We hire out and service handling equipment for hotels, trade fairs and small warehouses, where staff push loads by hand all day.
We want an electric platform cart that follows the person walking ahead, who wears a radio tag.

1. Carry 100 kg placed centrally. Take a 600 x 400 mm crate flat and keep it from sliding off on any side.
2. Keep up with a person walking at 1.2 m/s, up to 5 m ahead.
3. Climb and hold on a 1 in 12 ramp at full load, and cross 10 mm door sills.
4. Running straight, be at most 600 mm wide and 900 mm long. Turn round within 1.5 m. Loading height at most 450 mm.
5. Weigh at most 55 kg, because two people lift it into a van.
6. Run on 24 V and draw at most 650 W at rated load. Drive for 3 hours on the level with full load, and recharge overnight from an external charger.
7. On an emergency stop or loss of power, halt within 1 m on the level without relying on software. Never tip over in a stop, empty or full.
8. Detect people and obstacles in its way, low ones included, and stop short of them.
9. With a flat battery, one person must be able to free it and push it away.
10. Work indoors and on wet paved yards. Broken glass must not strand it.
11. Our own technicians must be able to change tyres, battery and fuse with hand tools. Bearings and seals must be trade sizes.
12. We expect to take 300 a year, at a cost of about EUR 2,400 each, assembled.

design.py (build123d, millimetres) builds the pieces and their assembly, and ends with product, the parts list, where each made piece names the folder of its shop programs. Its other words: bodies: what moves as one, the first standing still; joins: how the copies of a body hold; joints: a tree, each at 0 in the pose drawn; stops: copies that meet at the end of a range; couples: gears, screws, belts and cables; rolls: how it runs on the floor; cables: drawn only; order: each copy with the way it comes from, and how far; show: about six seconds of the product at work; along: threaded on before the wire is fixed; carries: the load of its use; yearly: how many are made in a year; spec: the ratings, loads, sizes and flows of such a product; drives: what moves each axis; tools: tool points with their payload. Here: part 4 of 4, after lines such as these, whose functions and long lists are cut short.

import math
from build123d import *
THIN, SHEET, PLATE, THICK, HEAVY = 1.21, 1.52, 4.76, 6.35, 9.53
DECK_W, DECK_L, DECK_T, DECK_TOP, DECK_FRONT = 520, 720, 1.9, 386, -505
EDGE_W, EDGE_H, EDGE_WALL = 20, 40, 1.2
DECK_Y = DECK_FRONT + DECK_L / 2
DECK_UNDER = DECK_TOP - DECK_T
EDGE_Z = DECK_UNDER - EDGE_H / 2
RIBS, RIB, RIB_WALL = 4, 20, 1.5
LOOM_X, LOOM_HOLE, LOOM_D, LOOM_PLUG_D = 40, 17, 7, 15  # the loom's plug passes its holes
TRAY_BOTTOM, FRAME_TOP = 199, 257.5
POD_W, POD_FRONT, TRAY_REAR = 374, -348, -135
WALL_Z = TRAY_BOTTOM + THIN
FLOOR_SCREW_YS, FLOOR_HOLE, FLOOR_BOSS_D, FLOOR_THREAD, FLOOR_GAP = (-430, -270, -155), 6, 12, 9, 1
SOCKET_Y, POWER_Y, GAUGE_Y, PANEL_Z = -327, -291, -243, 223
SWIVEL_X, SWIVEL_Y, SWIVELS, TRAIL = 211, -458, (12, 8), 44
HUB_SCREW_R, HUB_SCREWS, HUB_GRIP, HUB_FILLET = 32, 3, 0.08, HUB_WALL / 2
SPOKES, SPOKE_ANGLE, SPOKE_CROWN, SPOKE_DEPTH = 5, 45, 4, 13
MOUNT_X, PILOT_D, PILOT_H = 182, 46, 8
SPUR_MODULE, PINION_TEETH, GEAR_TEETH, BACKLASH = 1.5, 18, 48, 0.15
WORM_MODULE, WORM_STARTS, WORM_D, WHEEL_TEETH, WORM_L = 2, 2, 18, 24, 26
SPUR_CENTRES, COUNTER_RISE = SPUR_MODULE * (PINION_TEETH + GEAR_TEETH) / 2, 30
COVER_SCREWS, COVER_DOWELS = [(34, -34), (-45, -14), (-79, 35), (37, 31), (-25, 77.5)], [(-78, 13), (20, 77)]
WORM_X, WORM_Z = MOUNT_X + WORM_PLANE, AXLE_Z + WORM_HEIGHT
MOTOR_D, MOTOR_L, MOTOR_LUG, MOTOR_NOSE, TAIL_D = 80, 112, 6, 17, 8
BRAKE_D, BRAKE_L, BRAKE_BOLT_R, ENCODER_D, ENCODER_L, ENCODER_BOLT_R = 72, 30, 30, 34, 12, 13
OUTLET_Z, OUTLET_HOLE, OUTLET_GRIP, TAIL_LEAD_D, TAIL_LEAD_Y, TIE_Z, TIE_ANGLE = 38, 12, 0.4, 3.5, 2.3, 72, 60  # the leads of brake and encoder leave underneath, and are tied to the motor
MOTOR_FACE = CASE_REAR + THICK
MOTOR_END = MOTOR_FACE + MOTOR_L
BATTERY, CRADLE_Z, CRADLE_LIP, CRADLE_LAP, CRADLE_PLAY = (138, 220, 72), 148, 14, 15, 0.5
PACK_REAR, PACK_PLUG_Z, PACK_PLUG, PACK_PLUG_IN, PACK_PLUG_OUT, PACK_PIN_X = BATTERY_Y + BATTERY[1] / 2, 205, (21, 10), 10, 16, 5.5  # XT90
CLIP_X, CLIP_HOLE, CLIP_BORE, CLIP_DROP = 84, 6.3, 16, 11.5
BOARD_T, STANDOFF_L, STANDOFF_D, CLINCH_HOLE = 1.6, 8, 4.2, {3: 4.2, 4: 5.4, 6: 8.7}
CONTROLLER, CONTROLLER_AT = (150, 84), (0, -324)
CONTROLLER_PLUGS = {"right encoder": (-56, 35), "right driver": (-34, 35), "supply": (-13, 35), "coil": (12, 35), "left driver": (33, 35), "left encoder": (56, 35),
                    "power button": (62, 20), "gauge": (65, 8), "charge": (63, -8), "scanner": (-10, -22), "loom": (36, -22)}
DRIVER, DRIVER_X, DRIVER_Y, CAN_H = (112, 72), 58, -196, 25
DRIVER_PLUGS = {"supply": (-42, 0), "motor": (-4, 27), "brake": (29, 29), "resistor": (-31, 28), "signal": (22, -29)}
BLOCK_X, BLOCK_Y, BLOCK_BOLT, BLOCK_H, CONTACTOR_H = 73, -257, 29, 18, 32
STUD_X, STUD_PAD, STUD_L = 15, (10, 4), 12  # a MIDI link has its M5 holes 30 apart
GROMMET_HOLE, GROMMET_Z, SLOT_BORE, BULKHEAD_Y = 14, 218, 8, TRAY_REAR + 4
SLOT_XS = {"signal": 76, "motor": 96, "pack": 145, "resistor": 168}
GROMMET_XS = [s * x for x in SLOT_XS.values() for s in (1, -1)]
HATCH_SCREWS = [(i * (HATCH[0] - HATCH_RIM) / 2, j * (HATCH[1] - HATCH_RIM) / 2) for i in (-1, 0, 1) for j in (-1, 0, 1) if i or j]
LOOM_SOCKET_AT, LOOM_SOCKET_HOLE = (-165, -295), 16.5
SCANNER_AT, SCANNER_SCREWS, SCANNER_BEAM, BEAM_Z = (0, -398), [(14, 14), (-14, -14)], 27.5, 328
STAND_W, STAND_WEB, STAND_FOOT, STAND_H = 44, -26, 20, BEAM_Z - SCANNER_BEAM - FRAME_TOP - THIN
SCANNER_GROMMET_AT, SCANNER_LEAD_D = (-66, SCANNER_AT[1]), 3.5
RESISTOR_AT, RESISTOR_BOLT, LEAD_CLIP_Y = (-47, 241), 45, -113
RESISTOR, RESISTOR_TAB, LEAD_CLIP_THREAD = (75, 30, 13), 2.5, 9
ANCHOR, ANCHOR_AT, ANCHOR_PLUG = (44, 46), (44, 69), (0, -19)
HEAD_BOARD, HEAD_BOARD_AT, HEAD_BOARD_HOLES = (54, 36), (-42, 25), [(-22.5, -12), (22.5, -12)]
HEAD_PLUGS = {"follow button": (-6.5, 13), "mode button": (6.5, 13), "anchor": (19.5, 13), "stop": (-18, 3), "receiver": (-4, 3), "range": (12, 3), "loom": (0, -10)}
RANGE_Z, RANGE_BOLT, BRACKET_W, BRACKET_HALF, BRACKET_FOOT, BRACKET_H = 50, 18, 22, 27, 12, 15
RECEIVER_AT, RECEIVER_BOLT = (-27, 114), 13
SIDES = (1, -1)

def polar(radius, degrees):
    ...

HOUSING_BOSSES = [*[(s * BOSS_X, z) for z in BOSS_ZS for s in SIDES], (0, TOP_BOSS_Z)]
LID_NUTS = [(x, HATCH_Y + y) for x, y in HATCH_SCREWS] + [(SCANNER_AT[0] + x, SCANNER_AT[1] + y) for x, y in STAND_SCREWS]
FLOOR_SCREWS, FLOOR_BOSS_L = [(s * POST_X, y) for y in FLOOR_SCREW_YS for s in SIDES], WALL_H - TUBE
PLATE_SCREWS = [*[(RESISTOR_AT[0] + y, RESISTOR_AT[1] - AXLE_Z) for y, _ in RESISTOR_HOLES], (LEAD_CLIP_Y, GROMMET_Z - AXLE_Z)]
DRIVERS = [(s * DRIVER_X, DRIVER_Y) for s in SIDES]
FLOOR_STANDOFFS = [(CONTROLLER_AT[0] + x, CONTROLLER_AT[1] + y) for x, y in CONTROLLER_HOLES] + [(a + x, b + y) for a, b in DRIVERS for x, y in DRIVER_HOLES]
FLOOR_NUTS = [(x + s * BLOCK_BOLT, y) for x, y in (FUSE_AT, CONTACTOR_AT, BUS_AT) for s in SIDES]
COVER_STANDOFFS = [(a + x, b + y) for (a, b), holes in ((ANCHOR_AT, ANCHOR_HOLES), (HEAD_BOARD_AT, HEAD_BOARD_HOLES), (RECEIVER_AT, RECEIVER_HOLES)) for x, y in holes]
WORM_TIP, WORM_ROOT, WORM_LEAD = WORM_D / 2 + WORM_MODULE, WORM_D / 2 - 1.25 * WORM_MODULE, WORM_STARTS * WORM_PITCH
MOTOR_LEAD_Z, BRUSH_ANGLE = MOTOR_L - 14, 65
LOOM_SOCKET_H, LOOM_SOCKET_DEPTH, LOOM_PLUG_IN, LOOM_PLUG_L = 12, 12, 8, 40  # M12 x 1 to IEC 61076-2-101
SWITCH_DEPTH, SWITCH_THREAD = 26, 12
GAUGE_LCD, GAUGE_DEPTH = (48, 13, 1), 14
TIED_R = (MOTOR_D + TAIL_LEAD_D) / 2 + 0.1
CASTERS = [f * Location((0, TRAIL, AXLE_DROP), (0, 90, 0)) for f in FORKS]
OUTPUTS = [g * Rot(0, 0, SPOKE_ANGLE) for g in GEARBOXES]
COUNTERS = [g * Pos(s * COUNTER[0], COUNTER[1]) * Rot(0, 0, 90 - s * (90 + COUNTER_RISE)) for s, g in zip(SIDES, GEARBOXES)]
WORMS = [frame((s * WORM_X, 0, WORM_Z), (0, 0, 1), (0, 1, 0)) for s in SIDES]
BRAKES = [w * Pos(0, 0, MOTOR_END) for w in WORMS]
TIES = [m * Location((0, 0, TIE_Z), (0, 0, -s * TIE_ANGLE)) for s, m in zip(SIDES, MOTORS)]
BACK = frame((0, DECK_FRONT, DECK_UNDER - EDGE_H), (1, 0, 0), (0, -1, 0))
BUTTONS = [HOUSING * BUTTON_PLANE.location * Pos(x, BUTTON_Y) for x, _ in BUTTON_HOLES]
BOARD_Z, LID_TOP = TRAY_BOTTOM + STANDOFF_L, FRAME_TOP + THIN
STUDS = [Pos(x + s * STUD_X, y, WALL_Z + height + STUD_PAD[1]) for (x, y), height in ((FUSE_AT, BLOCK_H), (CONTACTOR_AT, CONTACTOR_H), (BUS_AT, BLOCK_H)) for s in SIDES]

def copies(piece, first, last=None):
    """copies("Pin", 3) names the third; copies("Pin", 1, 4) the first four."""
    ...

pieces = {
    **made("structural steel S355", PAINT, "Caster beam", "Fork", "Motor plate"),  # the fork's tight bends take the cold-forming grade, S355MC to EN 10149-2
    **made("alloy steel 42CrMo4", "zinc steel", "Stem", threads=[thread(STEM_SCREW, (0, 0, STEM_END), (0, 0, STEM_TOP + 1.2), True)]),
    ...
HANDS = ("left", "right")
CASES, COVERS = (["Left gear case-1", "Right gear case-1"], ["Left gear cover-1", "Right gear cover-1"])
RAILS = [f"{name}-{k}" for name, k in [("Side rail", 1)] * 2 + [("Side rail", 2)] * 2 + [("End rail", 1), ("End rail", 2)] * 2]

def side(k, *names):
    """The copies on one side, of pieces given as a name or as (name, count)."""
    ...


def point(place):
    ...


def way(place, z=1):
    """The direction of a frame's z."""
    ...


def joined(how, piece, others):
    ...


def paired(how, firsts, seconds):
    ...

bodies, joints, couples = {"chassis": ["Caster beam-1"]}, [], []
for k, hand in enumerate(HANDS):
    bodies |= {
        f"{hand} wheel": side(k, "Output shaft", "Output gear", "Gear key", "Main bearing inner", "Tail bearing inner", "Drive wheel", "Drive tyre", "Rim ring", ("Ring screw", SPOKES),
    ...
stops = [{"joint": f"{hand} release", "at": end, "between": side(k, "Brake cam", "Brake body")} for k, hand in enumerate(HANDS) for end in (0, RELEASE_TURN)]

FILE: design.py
WALLS = ["Nose wall-1", "Left wall-1", "Right wall-1"]
DECK_TUBES = ["Deck side tube-1", "Deck rear tube-1", "Deck side tube-2", "Deck front tube-1"]
joins = [
    # MIG on the tubes and plates, TIG on the sheet, spot welds under the sensor bracket; the rail plugs' seams are dressed flush
    *joined("weld", "Caster beam-1", copies("Head tube", 1, 2) + copies("Frame rail", 1, 2)),
    *joined("weld", "Cross tube-1", copies("Frame rail", 1, 2)), *paired("weld", copies("Floor boss", 1, len(FLOOR_SCREWS)), copies("Frame rail", 1, 2) * len(FLOOR_SCREW_YS)),
    *[j for tube in copies("Cross tube", 1, 2) for j in joined("weld", tube, copies("Rear rail", 1, 2) + copies("Motor plate", 1, 2) + ["Battery cradle-1"])],
    *paired("weld", copies("Rear rail", 1, 2) * 2, copies("Motor plate", 1, 2) + copies("Tube cap", 1, 2)),
    *paired("weld", copies("Front post", 1, 2), copies("Frame rail", 1, 2)), *joined("weld", "Cross tube-2", copies("Rear post", 1, 2)),
    *paired("weld", copies("Post cap", 1, 4), copies("Front post", 1, 2) + copies("Rear post", 1, 2)),
    *joined("weld", "Lid-1", WALLS + ["Cross tube-1", *copies("Frame rail", 1, 2), *copies("Front post", 1, 2)]),
    *joined("weld", "Nose wall-1", WALLS[1:] + ["Caster beam-1"]), *paired("weld", WALLS[1:], copies("Motor plate", 1, 2)),
    *joined("weld", "Deck sheet-1", DECK_TUBES + copies("Deck rib", 1, RIBS)),
    *paired("weld", copies("Deck corner", 1, 4) * 2, DECK_TUBES + DECK_TUBES[1:] + DECK_TUBES[:1]),
    *[j for tube in copies("Deck side tube", 1, 2) for j in joined("weld", tube, copies("Deck rib", 1, RIBS))],
    *paired("weld", copies("Side bar", 1, 2) + copies("End bar", 1, 2), copies("Side rail", 1, 2) + copies("End rail", 1, 2)),
    *paired("weld", copies("Rail plug", 1, 8), RAILS), *joined("weld", "Back cover-1", ["Sensor bracket-1", "Deck front tube-1"]),
    # Self-clinching nuts and standoffs
    *joined("press", "Floor-1", copies("Floor standoff", 1, len(FLOOR_STANDOFFS)) + copies("Floor nut", 1, len(FLOOR_NUTS))),
    *joined("press", "Battery cradle-1", copies("Cradle nut", 1, 2)), *joined("press", "Back cover-1", copies("Cover standoff", 1, len(COVER_STANDOFFS))),
    *joined("press", "Lid-1", copies("Lid nut", 1, len(LID_NUTS))), *joined("press", "Sensor bracket-1", copies("Bracket nut", 1, 2)),
    *joined("press", "Housing-1", copies("Housing insert", 1, len(HOUSING_BOSSES))),  # knurled, and melted in
    ["Battery plug-1", "Battery-1", "press"],  # held by its rib and its sprung pins, and pulled by hand
    *joined("press", "Deck rib-1", copies("Hole plug", 1, 2)), *joined("press", f"Deck rib-{RIBS}", copies("Hole plug", 3, 4)),
    *joined("snap", "Cross tube-2", copies("Cable clip", 1, 2)), ["Deck rib-1", "Cable clip-3", "snap"], ["Battery gauge-1", "Left wall-1", "snap"],
    ["Window-1", "Housing-1", "glue"], ["Strap pad-1", "Battery strap-1", "glue"], ["Hatch seal-1", "Hatch-1", "glue"], ["Housing seal-1", "Back cover-1", "glue"], ["Suitcase-1", "Deck sheet-1", "rests"],
]
# Each bearing is pressed by one ring and pushed home by hand with the other. Screws in tapped holes get thread-locker, but for the thumb screws and those near ABS.
for k in range(2):
    joins += [
        *joined("press", *side(k, "Head tube"), side(k, ("Stem bearing outer", 2))), *paired("press", side(k, ("Caster hub", 2)), side(k, ("Hub bearing outer", 2))),
        *joined("press", CASES[k], side(k, "Nose bearing outer", "Output seal", "End cap", ("Dowel", 2))),
        *joined("press", *side(k, "Output shaft"), side(k, "Main bearing inner", "Tail bearing inner")),
        *joined("press", *side(k, "Countershaft"), side(k, ("Counter bearing inner", 2))), [*side(k, "Worm", "Worm bearing inner"), "press"],
        [*side(k, "Worm seal", "Worm sleeve"), "press"], [*side(k, "Nut cap", "Stem nut"), "press"], [*side(k, "Hub cap", "Cap ring"), "press"],
        [*side(k, "Brake seal", "Motor stator"), "glue"], [*side(k, "Outlet grommet", "Brake cover"), "press"], [*side(k, "Cable tie", "Motor stator"), "tie"],
    ]

UP, DOWN, FORE, AFT, LEFT, RIGHT = [0, 0, 1], [0, 0, -1], [0, -1, 0], [0, 1, 0], [1, 0, 0], [-1, 0, 0]


def put(what, source=None, travel=None, **more):
    return {"put": [what] if isinstance(what, str) else what, **({"from": source, "travel": travel} if source else {}), **more}


def group(name, *steps):
    return {"group": name, "steps": list(steps)}


def bearing(use, number):
    return [f"{use} bearing {ring}-{number}" for ring in ("inner", "outer")]


def caster_steps(k):
    hand, (a, b), out, back = HANDS[k], (2 * k + 1, 2 * k + 2), way(CASTERS[k]), way(CASTERS[k], -1)
    return [
        group(f"{hand} fork", put(side(k, "Fork")), put(side(k, "Stem"), DOWN, 85), put(side(k, "Stem collar"), UP, 80)),
        put(bearing("Stem", a), DOWN, 20), put(side(k, "Stem spacer"), UP, 60), put(bearing("Stem", b), UP, 20), put(f"@{hand} fork", DOWN, 90),
        put(side(k, "Stem shim"), UP, 25), put(side(k, "Stem nut"), UP, 25), put(side(k, "Nut cap"), UP, 25),
        group(f"{hand} caster", put(f"Caster hub-{b}"), put(side(k, "Caster tyre"), out, 50), put(f"Caster hub-{a}", out, 35),
              put(side(k, ("Hub screw", HUB_SCREWS)), out, 35), put(side(k, ("Hub nut", HUB_SCREWS)), back, 30),
              put(bearing("Hub", b), back, 20), put(side(k, "Hub spacer"), out, 45), put(bearing("Hub", a), out, 20), put(f"Axle spacer-{a}", out, 15), put(f"Axle spacer-{b}", back, 15)),
        put(f"@{hand} caster", DOWN, 130), put(f"Axle washer-{b}", back, 10), put(side(k, "Axle bolt"), back, 90), put(f"Axle washer-{a}", out, 20), put(side(k, "Axle nut"), out, 20),
    ]


def drive_steps(k):
    hand, (a, b), out, back = HANDS[k], (2 * k + 1, 2 * k + 2), way(OUTPUTS[k]), way(OUTPUTS[k], -1)
    keyed = lambda place: [round(v, 6) for v in place.x_axis.direction]
    return [
        put(side(k, "Brake resistor", "Lead clip"), back, 20), put(side(k, ("Plate screw", len(PLATE_SCREWS))), out, 20), put(side(k, ("Resistor nut", 2)), back, 15),
        group(f"{hand} output", put(side(k, "Output shaft")), put(side(k, "Gear key"), keyed(OUTPUTS[k]), 10), put(side(k, "Output gear"), out, 115),
              put(bearing("Main", k + 1), out, 100), put(bearing("Tail", k + 1), back, 15)),
        group(f"{hand} countershaft", put(side(k, "Countershaft")), put(side(k, "Worm wheel key"), keyed(COUNTERS[k]), 10), put(side(k, "Worm wheel"), back, 40),
              put(bearing("Counter", a), out, 15), put(bearing("Counter", b), back, 15)),
        group(f"{hand} gears", put(f"@{hand} output"), put(f"@{hand} countershaft", [0, *polar(1, 180 - COUNTER_RISE)], 25)),
        group(f"{hand} worm", put(side(k, "Worm")), put(bearing("Worm", k + 1), AFT, 60)),
        group(f"{hand} sleeve", put(side(k, "Worm sleeve")), put(side(k, "Worm seal"), FORE, 15), put(side(k, "Sleeve ring"), AFT, 15)),
        group(f"{hand} brake cover", put(side(k, "Brake cover")), put(side(k, "Cam grommet"), AFT, 8), put(side(k, "Outlet grommet"), DOWN, 8)),
        group(f"{hand} gearmotor", put(CASES[k]), put(bearing("Nose", k + 1), AFT, 130), put(side(k, "End cap"), FORE, 10), put(side(k, ("Dowel", 2)), back, 15), put(f"@{hand} gears", back, 150),
              put(side(k, "Cover ring"), back, 15), put(COVERS[k], back, 20), put(side(k, ("Cover screw", len(COVER_SCREWS))), back, 25), put(side(k, "Output seal"), out, 85),
              put(f"@{hand} worm", AFT, 130, lead=WORM_LEAD, at=point(WORMS[k])), put(f"@{hand} sleeve", AFT, 65),
              put(side(k, "Coupling"), AFT, 35), put(side(k, "Motor flange"), AFT, 15), put(side(k, ("Flange screw", 4)), AFT, 25),
              put(side(k, "Motor stator", "Motor armature"), AFT, 25), put(side(k, ("Motor screw", 4)), AFT, 20), put(side(k, "Brake seal"), AFT, 45),
              put(side(k, "Brake body", "Brake disc", "Brake cam"), AFT, 50), put(side(k, ("Brake screw", 3)), AFT, 45),
              put(side(k, "Encoder body", "Encoder hub"), AFT, 20), put(side(k, ("Encoder screw", 2)), AFT, 25),
              put(f"@{hand} brake cover", AFT, 60), put(side(k, ("Brake cover screw", 2)), AFT, 30), put(side(k, "Cable tie"), in_place="tied"),
              put(side(k, "Release lever"), AFT, 10), put(side(k, "Lever washer"), AFT, 10), put(side(k, "Lever screw"), AFT, 15),
              put(side(k, "Level plug"), back, 15), put(side(k, "Breather"), UP, 15)),  # the oil goes in at the breather's hole until it stands at the level plug's
        put(f"@{hand} gearmotor", DOWN, 150), put(side(k, ("Mount screw", 4)), out, 25), put(side(k, "Thrust washer"), out, 65), put(side(k, "Wheel key"), keyed(OUTPUTS[k]), 10),
        group(f"{hand} roller", put(side(k, "Roller bolt")), put(f"Roller washer-{b}", back, 50), put(side(k, "Roller bush"), back, 50), put(side(k, "Roller"), back, 50), put(f"Roller washer-{a}", back, 30)),
        put(f"@{hand} roller", out, 30), put(side(k, "Roller nut"), back, 20),
        group(f"{hand} wheel", put(side(k, "Drive wheel")), put(side(k, "Drive tyre"), back, 60), put(side(k, "Rim ring"), back, 15), put(side(k, ("Ring screw", SPOKES)), back, 20),
              put(side(k, "Cap ring"), out, 10)),
        put(f"@{hand} wheel", out, 70), put(side(k, "Wheel washer"), out, 25), put(side(k, "Wheel nut"), out, 25), put(side(k, "Hub cap"), out, 15),
    ]


BOARD_SCREWS, BUTTON_WAY = len(FLOOR_STANDOFFS), way(BUTTONS[0])
order = [
    put("Caster beam-1"), put("Head tube-1", LEFT, 30), put("Head tube-2", RIGHT, 30), put(copies("Frame rail", 1, 2), AFT, 30), put("Cross tube-1", AFT, 30),
    put(copies("Floor boss", 1, len(FLOOR_SCREWS)), DOWN, 20), put(copies("Rear rail", 1, 2), UP, 30), put(copies("Tube cap", 1, 2), FORE, 15), put("Cross tube-2", AFT, 30),
    put("Motor plate-1", LEFT, 30), put("Motor plate-2", RIGHT, 30), put("Nose wall-1", DOWN, 60),
    put("Left wall-1", LEFT, 45), put("Right wall-1", RIGHT, 45),
    group("lid", put("Lid-1"), put(copies("Lid nut", 1, len(LID_NUTS)), DOWN, 10)), put("@lid", UP, 50),
    put(copies("Front post", 1, 2) + copies("Rear post", 1, 2), UP, 30), put(copies("Post cap", 1, 4), UP, 20),
    group("cradle", put("Battery cradle-1"), put(copies("Cradle nut", 1, 2), DOWN, 10)), put("@cradle", DOWN, 60),
    put(copies("Cable clip", 1, 2), DOWN, 12), *caster_steps(0), *caster_steps(1), *drive_steps(0), *drive_steps(1),
    put(["Charge socket-1", "Power button-1"], LEFT, 35), put(copies("Socket screw", 1, 2), LEFT, 15), put("Switch nut-1", RIGHT, 28), put(["Battery gauge-1", "Gauge display-1"], LEFT, 20),
    put("Loom socket-1", DOWN, 20), put("Loom nut-1", UP, 15), put("Scanner grommet-1", UP, 8),
    group("scanner", put("Scanner stand-1"), put("Scanner-1", UP, 20), put(copies("Scanner screw", 1, 2), DOWN, 15)), put("@scanner", UP, 20), put(copies("Stand screw", 1, 2), UP, 15),
    group("floor", put("Floor-1"), put(copies("Floor standoff", 1, len(FLOOR_STANDOFFS)), DOWN, 15), put(copies("Floor nut", 1, len(FLOOR_NUTS)), DOWN, 10),
          put(["Controller board-1", *copies("Driver board", 1, 2)], UP, 30), put(copies("Board screw", 1, BOARD_SCREWS), UP, 20),
          put(["Fuse-1", "Contactor-1", "Minus bus-1"], UP, 30), put(copies("Block screw", 1, len(FLOOR_NUTS)), UP, 20),
          put(copies("Stud washer", 1, len(STUDS)), UP, 20), put(copies("Stud nut", 1, len(STUDS)), UP, 20), put(copies("Slot grommet", 1, len(GROMMET_XS)), UP, 20)),
    put("@floor", DOWN, 70), put(copies("Floor screw", 1, len(FLOOR_SCREWS)), DOWN, 15),
    # Every lead is plugged to its board from above, before the hatch goes on
    group("hatch", put("Hatch-1"), put("Hatch seal-1", DOWN, 10)), put("@hatch", UP, 30), put(copies("Hatch screw", 1, len(HATCH_SCREWS)), UP, 15),
    put("Battery-1", path=[[0, 0, CRADLE_LIP + 2], [0, BATTERY[1] + 20, 0]]),
    group("strap", put("Battery strap-1"), put("Strap pad-1", DOWN, 10)), put("@strap", UP, 60), put(copies("Strap screw", 1, 2), UP, 20),
    group("bracket", put("Sensor bracket-1"), put(copies("Bracket nut", 1, 2), AFT, 20)),
    group("back cover", put("Back cover-1"), put(copies("Cover standoff", 1, len(COVER_STANDOFFS)), AFT, 15), put("@bracket", FORE, 20)),
    group("housing", put("Housing-1"), put(copies("Housing insert", 1, len(HOUSING_BOSSES)), AFT, 15), put("Window-1", AFT, 60),
          put(["Stop switch-1", "Stop mushroom-1"], BUTTON_WAY, 35), put(copies("Mode button", 1, 2), BUTTON_WAY, 35),
          put(["Switch nut-2", *copies("Button nut", 1, 2)], path=[[-27 * v for v in BUTTON_WAY], [0, 40, 0]])),
    *[group(name.lower(), put(name), put(name.replace("rail", "bar"), DOWN, 80), put([f"Rail plug-{n}" for n, rail_name in enumerate(RAILS, 1) if rail_name == name], DOWN, 25)) for name in dict.fromkeys(RAILS)],
    group("deck", put("Deck sheet-1"), put(copies("Deck side tube", 1, 2), DOWN, 30), put(DECK_TUBES[1::2], DOWN, 50), put(copies("Deck corner", 1, 4), DOWN, 50), put(copies("Deck rib", 1, RIBS), DOWN, 50),
          put("@back cover", FORE, 30), put("Housing seal-1", FORE, 20), put("Loom sleeve-1", AFT, 30), put("Cable clip-3", DOWN, 12), put(["Anchor-1", "Head board-1", "Range sensor-1", "Receiver-1"], FORE, 20),
          put(copies("Board screw", BOARD_SCREWS + 1, BOARD_SCREWS + len(COVER_STANDOFFS)) + copies("Sensor screw", 1, 2), FORE, 20),
          put("@housing", FORE, 40), put(copies("Housing screw", 1, 2), AFT, 40), put(copies("Back cover screw", 1, len(HOUSING_BOSSES[2:])), AFT, 15),
          *[put(f"@{name.lower()}", UP, 50) for name in dict.fromkeys(RAILS)], put(copies("Rail washer", 1, 6), DOWN, 10), put(copies("Rail screw", 1, 6), DOWN, 25), put(copies("Thumb screw", 1, 2), DOWN, 25)),
    put("@deck", UP, 60), put(copies("Deck bolt", 1, 4), UP, 40), put(copies("Hole plug", 1, 4), UP, 15), put("Loom plug-1", UP, LOOM_PLUG_IN + 2), put("Battery plug-1", AFT, PACK_PLUG_IN + 5),
    put(["Suitcase-1", "Suitcase frame-1", *copies("Suitcase wheel", 1, 8)], turn={"at": [0, DECK_FRONT - 20, DECK_TOP], "axis": LEFT, "angle": 10}, path=[[0, 70, 14], [0, 0, 150]]),
]

# Supply rails
#   Pack, 25.2 V, 60 A at most: battery, XT90 plug, 40 A fuse, contactor and minus bus in 6 mm2, then each driver's XT60 in 4 mm2 (13 A; a comparator limits it to 28 A, driving or braking).
#   Logic, 24 V, 2 A: from behind the fuse to the controller, through its own fuse and the power button; the gauge hangs on it.
#   Stop, 24 V, 0.7 A: the logic rail, out through the loom, the stop button's first contact and back; it feeds the contactor's coil, both brake coils and the precharge.
#   Precharge, 0.6 A at most: the controller fills the drivers' capacitors (5000 uF each) through 100 ohm each in 1.5 s, and closes the contactor once they stand within 3 V of the pack.
#     The same core reads their voltage, so that a welded contactor is found.
#   5 V, 1 A, from the controller's converter: encoders, scanner and, through the loom, the head board. The controller makes its own 3.3 V.
#   Charging, 29.4 V, 4 A: side socket, the controller's 7 A fuse, and back along the logic leads to the pack. The socket's third pin blocks the drives.
# Loads and inputs
#   Motor: its driver's bridge, two 2.5 mm2 leads. Brake: the stop rail and its driver's switch, two cores. Encoder: the controller's timer, four cores.
#   Release levers: each brake's microswitch has two more cores in the brake's lead and in its driver's, and the controller puts the two switches in series.
#     With either lever off its upright stop, or either lead off, the contactor and both bridges are shut off without the processor, which reads the chain too.
#   Braking resistor: its driver's chopper, two 0.75 mm2 cores; from 31.6 V it takes 6.7 A, when the pack is too full or cold for what the motor returns.
#   Scanner: the controller, four cores. Anchor, range sensor, receiver and mode buttons: the head board, then the 16-core loom, which is parted at the lid by an M12 plug.
#   Stop button: either contact alone opens the contactor and lets both brakes close, without the processor, which compares the two; the logic stays on.
#   The tag that the person wears, the remote and the charger are bought, and are not part of the cart.


def lead(d, finish, *corners):
    """A cable on the chassis along straight runs, bent at each corner."""
    path = [Vector(c) for c in corners]
    ways = [(b - a).normalized() for a, b in zip(path, path[1:])]
    through = [(path[0], ways[0])]
    for corner, before, after in zip(path[1:], ways, ways[1:]):
        reach = 3.3 * d * math.tan(math.radians(before.get_angle(after)) / 2)
        through += [(corner - before * reach, before), (corner + after * reach, after)]
    through.append((path[-1], ways[-1]))
    return {"d": d, "finish": finish, "through": [["chassis", [round(v, 2) for v in p], [round(v, 4) for v in w]] for p, w in through]}


def plug(board_at, place, height, shift=0.0):
    """The corners by which a cable rises from a socket on one of the chassis' boards."""
    x, y = board_at[0] + place[0] + shift, board_at[1] + place[1]
    return [(x, y, BOARD_Z + BOARD_T), (x, y, height)]


def into(board_at, place, height, shift=0.0):
    return plug(board_at, place, height, shift)[::-1]


def in_housing(x, z, depth):
    return (BACK * Pos(x, z, depth)).position


def head_plug(name, depth):
    """The corners by which a cable runs rearward into a socket of the head board."""
    x, z = HEAD_BOARD_AT[0] + HEAD_PLUGS[name][0], HEAD_BOARD_AT[1] + HEAD_PLUGS[name][1]
    return [in_housing(x, z, depth), in_housing(x, z, STANDOFF_L + BOARD_T)]


PLUS, MINUS, SIGNAL, XT60 = "red plastic", "black plastic", "grey plastic", 3.6
LOW_STUD, HIGH_STUD, PAD_R = WALL_Z + BLOCK_H + STUD_PAD[1], WALL_Z + CONTACTOR_H + STUD_PAD[1], STUD_PAD[0] / 2
INNER_STUD, OUTER_STUD = BLOCK_X - STUD_X, BLOCK_X + STUD_X  # of the fuse and the minus bus
PACK_PINS, PANEL_BACK, CLIP_Z, RIB_CLIP_Z = PACK_REAR - PACK_PLUG_IN, POD_W / 2, FRAME_TOP - CLIP_DROP, DECK_UNDER - RIB - CLIP_DROP
SIGNAL_X, MOTOR_X, PACK_X, RESISTOR_X = SLOT_XS.values()
cables = [
    # The pack's leads have slack behind it, to pull the plug and lay it aside
    *[lead(5, finish, (s * PACK_PIN_X, PACK_PINS, PACK_PLUG_Z), (s * PACK_PIN_X, 185, PACK_PLUG_Z), (s * 60, 185, 238), (s * (CLIP_X + 4), 100, 240), (s * (CLIP_X + 4), 40, CLIP_Z - 3), (s * (CLIP_X + 4), -20, CLIP_Z - 3),
           (s * 108, -96, GROMMET_Z - 2), (s * PACK_X, -108, GROMMET_Z), (s * PACK_X, -145, GROMMET_Z), (s * PACK_X, -175, 210), (s * PACK_X, BLOCK_Y, 214), (s * 115, BLOCK_Y, LOW_STUD),
           (s * (OUTER_STUD + PAD_R), BLOCK_Y, LOW_STUD)) for s, finish in zip(SIDES, (MINUS, PLUS))],
    lead(5, PLUS, (PAD_R - INNER_STUD, BLOCK_Y, LOW_STUD), (-44, BLOCK_Y, LOW_STUD), (-29, BLOCK_Y, HIGH_STUD), (-STUD_X - PAD_R, BLOCK_Y, HIGH_STUD)),
    lead(2.5, PLUS, (-INNER_STUD, BLOCK_Y - PAD_R, LOW_STUD), (-INNER_STUD, -274, LOW_STUD), (-35, -281, 230), *into(CONTROLLER_AT, CONTROLLER_PLUGS["supply"], 230, -2)),
    lead(2.5, MINUS, (INNER_STUD, BLOCK_Y - PAD_R, LOW_STUD), (INNER_STUD, -274, LOW_STUD), (28, -282, 236), *into(CONTROLLER_AT, CONTROLLER_PLUGS["supply"], 236, 2)),
    lead(3, SIGNAL, (12, BLOCK_Y - 20, 226), *into(CONTROLLER_AT, CONTROLLER_PLUGS["coil"], 226)),
    lead(4.5, MINUS, (PANEL_BACK - 22, SOCKET_Y, PANEL_Z), (108, SOCKET_Y, PANEL_Z), (92, -332, 236), *into(CONTROLLER_AT, CONTROLLER_PLUGS["charge"], 236)),
    lead(3.5, SIGNAL, (PANEL_BACK - SWITCH_DEPTH, POWER_Y, PANEL_Z), (108, POWER_Y, PANEL_Z), (90, -298, 232), *into(CONTROLLER_AT, CONTROLLER_PLUGS["power button"], 232)),
    lead(3, SIGNAL, (PANEL_BACK - GAUGE_DEPTH, GAUGE_Y, PANEL_Z - 6), (156, GAUGE_Y, PANEL_Z - 6), (150, -312, 214), (92, -316, 228), *into(CONTROLLER_AT, CONTROLLER_PLUGS["gauge"], 228)),

    lead(SCANNER_LEAD_D, MINUS, (SCANNER_AT[0] - 19, SCANNER_AT[1], LID_TOP + STAND_H + 10), (*SCANNER_GROMMET_AT, LID_TOP + STAND_H + 10), (*SCANNER_GROMMET_AT, 240),
         *into(CONTROLLER_AT, CONTROLLER_PLUGS["scanner"], 244)),
    lead(LOOM_D, MINUS, (*LOOM_SOCKET_AT, FRAME_TOP - LOOM_SOCKET_DEPTH), (*LOOM_SOCKET_AT, 221), (-100, -360, 222), (-10, -388, 234), *into(CONTROLLER_AT, CONTROLLER_PLUGS["loom"], 236)),
    lead(LOOM_D, MINUS, (*LOOM_SOCKET_AT, FRAME_TOP + LOOM_SOCKET_H + LOOM_PLUG_L), (*LOOM_SOCKET_AT, RIB_CLIP_Z), (LOOM_SOCKET_AT[0], -380, RIB_CLIP_Z), (LOOM_X, -440, EDGE_Z),
         in_housing(LOOM_X, EDGE_H / 2, 36), *head_plug("loom", 36)),
    lead(2.5, SIGNAL, *[in_housing(ANCHOR_AT[0], ANCHOR_AT[1] + ANCHOR_PLUG[1], depth) for depth in (STANDOFF_L + BOARD_T, 24)], in_housing(16, 26, 28), in_housing(-8, 26, 30), *head_plug("anchor", 30)),
    lead(2.5, SIGNAL, in_housing(-9, RANGE_Z - 6, SHEET + BRACKET_H + 6), in_housing(-14, RANGE_Z - 8, SHEET + BRACKET_H + 6), *head_plug("range", 22)),
    lead(2.5, SIGNAL, in_housing(RECEIVER_AT[0], RECEIVER_AT[1] - 8, STANDOFF_L + 4), in_housing(RECEIVER_AT[0], 100, STANDOFF_L + 4), in_housing(-44, 90, 16), in_housing(-56, 50, 31), *head_plug("receiver", 31)),
    *[lead(d, finish, (button * Pos(0, 0, -SWITCH_DEPTH)).position, (button * Pos(0, 0, -SWITCH_DEPTH - 14)).position, *[in_housing(*p) for p in via], *head_plug(name, depth))
      for button, d, finish, name, via, depth in ((BUTTONS[0], 3, PLUS, "stop", [(-66, 60, 28)], 28), (BUTTONS[1], 2.5, SIGNAL, "follow button", [(-36, 80, 26)], 27),
                                                  (BUTTONS[2], 2.5, SIGNAL, "mode button", [(20, 84, 21), (-28, 78, 21)], 22))],
]
OVER_CANS = BOARD_Z + BOARD_T + CAN_H + 4


def tail_lead(s, tie, e):
    """The corners by which a lead leaves the brake's cover downward, hangs in a loop that sheds water, and passes through the tie; e is 1 for the inboard one."""
    x, y = s * (WORM_X - e * TAIL_LEAD_Y), MOTOR_END + OUTLET_Z
    low = WORM_Z - MOTOR_D / 2 - 20 + 2 * e
    return [(x, y, low), (s * (WORM_X - 48 + 2 * e), y - 12, low), (s * (WORM_X - 48 + 2 * e), y - 28 + 3 * e, WORM_Z + 18 + 3 * e), *[(tie * Pos(TIED_R, s * e * TAIL_LEAD_D / 2, z)).position for z in (7, -8)]]


for hand, s, driver, brake, tie in zip(HANDS, SIDES, DRIVERS, BRAKES, TIES):
    outlet, across = MOTOR_FACE + MOTOR_LEAD_Z, -205 if s > 0 else -166
    cables += [
        lead(4, PLUS, (STUD_X + 2 * s, BLOCK_Y + PAD_R - 1, HIGH_STUD), (STUD_X + 2 * s, -240, HIGH_STUD), (14 * s, -223, OVER_CANS + 5), *into(driver, DRIVER_PLUGS["supply"], OVER_CANS + 5, -XT60)),
        lead(4, MINUS, (INNER_STUD + 2 * s, BLOCK_Y + PAD_R - 1, LOW_STUD), (INNER_STUD + 2 * s, -244, LOW_STUD), (42 + 4 * s, -218 + 4 * s, OVER_CANS), *[(0, -206, OVER_CANS), (-30, -194, OVER_CANS)] * (s < 0),
             *into(driver, DRIVER_PLUGS["supply"], OVER_CANS, XT60)),
        lead(5, SIGNAL, *plug(driver, DRIVER_PLUGS["signal"], 251), *into(CONTROLLER_AT, CONTROLLER_PLUGS[f"{hand} driver"], 251)),
        *[lead(3.5, finish, (s * WORM_X, outlet + 2 * e, WORM_Z + MOTOR_D / 2 + 6), (s * WORM_X, outlet + 2 * e, 282 + 2 * e), (s * (CLIP_X + 4 + 2 * e), 120, 270 + 2 * e), (s * (CLIP_X + 1 + 2 * e), 50, CLIP_Z + 4),
               (s * (CLIP_X + 1 + 2 * e), -30, CLIP_Z + 4), (s * (MOTOR_X + 2 * e), -104, GROMMET_Z), (s * (MOTOR_X + 2 * e), -142, GROMMET_Z), (s * (MOTOR_X - 4 + 2 * e), -154 - 2 * e, 234 + 2 * e),
               *into(driver, DRIVER_PLUGS["motor"], 234 - 3 * e, s * e * XT60)) for e, finish in ((-1, PLUS), (1, MINUS))],
        lead(TAIL_LEAD_D, SIGNAL, *[(brake * Pos(x, s * y, z)).position for x, y, z in ((-19.5, 5, BRAKE_L), (-28, TAIL_LEAD_Y, OUTLET_Z))], *tail_lead(s, tie, -1),
             (s * 80, 84, 249), (s * (CLIP_X - 2), 44, CLIP_Z - 4), (s * (CLIP_X - 2), -40, CLIP_Z - 4),
             (s * (SIGNAL_X + 2), -104, GROMMET_Z), (s * (SIGNAL_X + 2), -142, GROMMET_Z), (s * (SIGNAL_X - 5), -151, 243), *into(driver, DRIVER_PLUGS["brake"], 243)),
        lead(TAIL_LEAD_D, MINUS, (brake * Pos(-ENCODER_D / 2, -s * TAIL_LEAD_Y, OUTLET_Z)).position, *tail_lead(s, tie, 1), (s * 77, 84, 254), (s * (CLIP_X - 5), 44, CLIP_Z),
             (s * (CLIP_X - 5), -40, CLIP_Z), (s * (SIGNAL_X - 2), -104, GROMMET_Z), (s * (SIGNAL_X - 2), -142, GROMMET_Z), (s * 63, -147, 251), (s * 46, -222, 249), *into(CONTROLLER_AT, CONTROLLER_PLUGS[f"{hand} encoder"], 243)),
        lead(3.5, SIGNAL, (s * (MOUNT_X - 9), RESISTOR_AT[0] - RESISTOR[0] / 2, RESISTOR_AT[1] - 10), (s * (MOUNT_X - 9), -91, RESISTOR_AT[1] - 10), (s * RESISTOR_X, -104, GROMMET_Z), (s * RESISTOR_X, across, GROMMET_Z),
             (s * 114, across, 222), *[(96, across, OVER_CANS)] * (s > 0), *into(driver, DRIVER_PLUGS["resistor"], OVER_CANS if s > 0 else 230)),
    ]

# The controller follows at 1.5 m/s at most, backs at 0.5 m/s at most, and changes speed by 1 m/s2 (146 N loaded); the drives' peak is kept for kerbs, going forward.
# The brakes hold 0.8 N m x 32 = 25.6 N m a wheel, twice what 6 degrees ask with 100 kg. Their 320 N slow the loaded cart by 0.22 g, where its casters would lift at 0.30 g, and stop it from 1.5 m/s in 0.6 m.
RATIO = GEAR_TEETH / PINION_TEETH * WHEEL_TEETH / WORM_STARTS
product = {
    "name": "Person-following cargo cart",
    "yearly": 300,
    "pieces": pieces, "bodies": bodies, "joins": joins, "joints": joints, "stops": stops, "couples": couples, "order": order, "cables": cables,
    # 0.6 N m at 4000 rpm through 32 to 1, at 78 per cent: 15 N m at 125 rpm; the peak is at the drivers' 28 A limit
    "drives": [{"joint": f"{hand} drive", "by": side(k, "Motor stator", "Motor armature"), "rated": 14.9, "peak": 35, "speed": 4000 * 6 / RATIO, "brake": True} for k, hand in enumerate(HANDS)],
    "rolls": {"along": FORE, "wheels": [[f"{hand} {joint}", f"{tyre}-{k + 1}"] for joint, tyre in (("drive", "Drive tyre"), ("caster", "Caster tyre")) for k, hand in enumerate(HANDS)]},
    "tools": [{"on": "Deck sheet-1", "at": [0, DECK_Y, DECK_TOP], "payload_kg": 100}],
    "carries": [{"on": ["Deck sheet-1"], "newtons": 1000}],
    "show": [{"move": {"left swivel": -SWIVELS[0], "right swivel": -SWIVELS[1], "roll": 150}, "seconds": 0.8}, {"move": {"roll": 1300}, "seconds": 2.2},
             {"move": {"left swivel": 180 - SWIVELS[0], "right swivel": -180 - SWIVELS[1], "roll": 1000}, "seconds": 1.4}, {"move": {"roll": 500}, "seconds": 1.6}],
    "spec": {"grams": 40000, "volts": 24, "watts": 650},
}
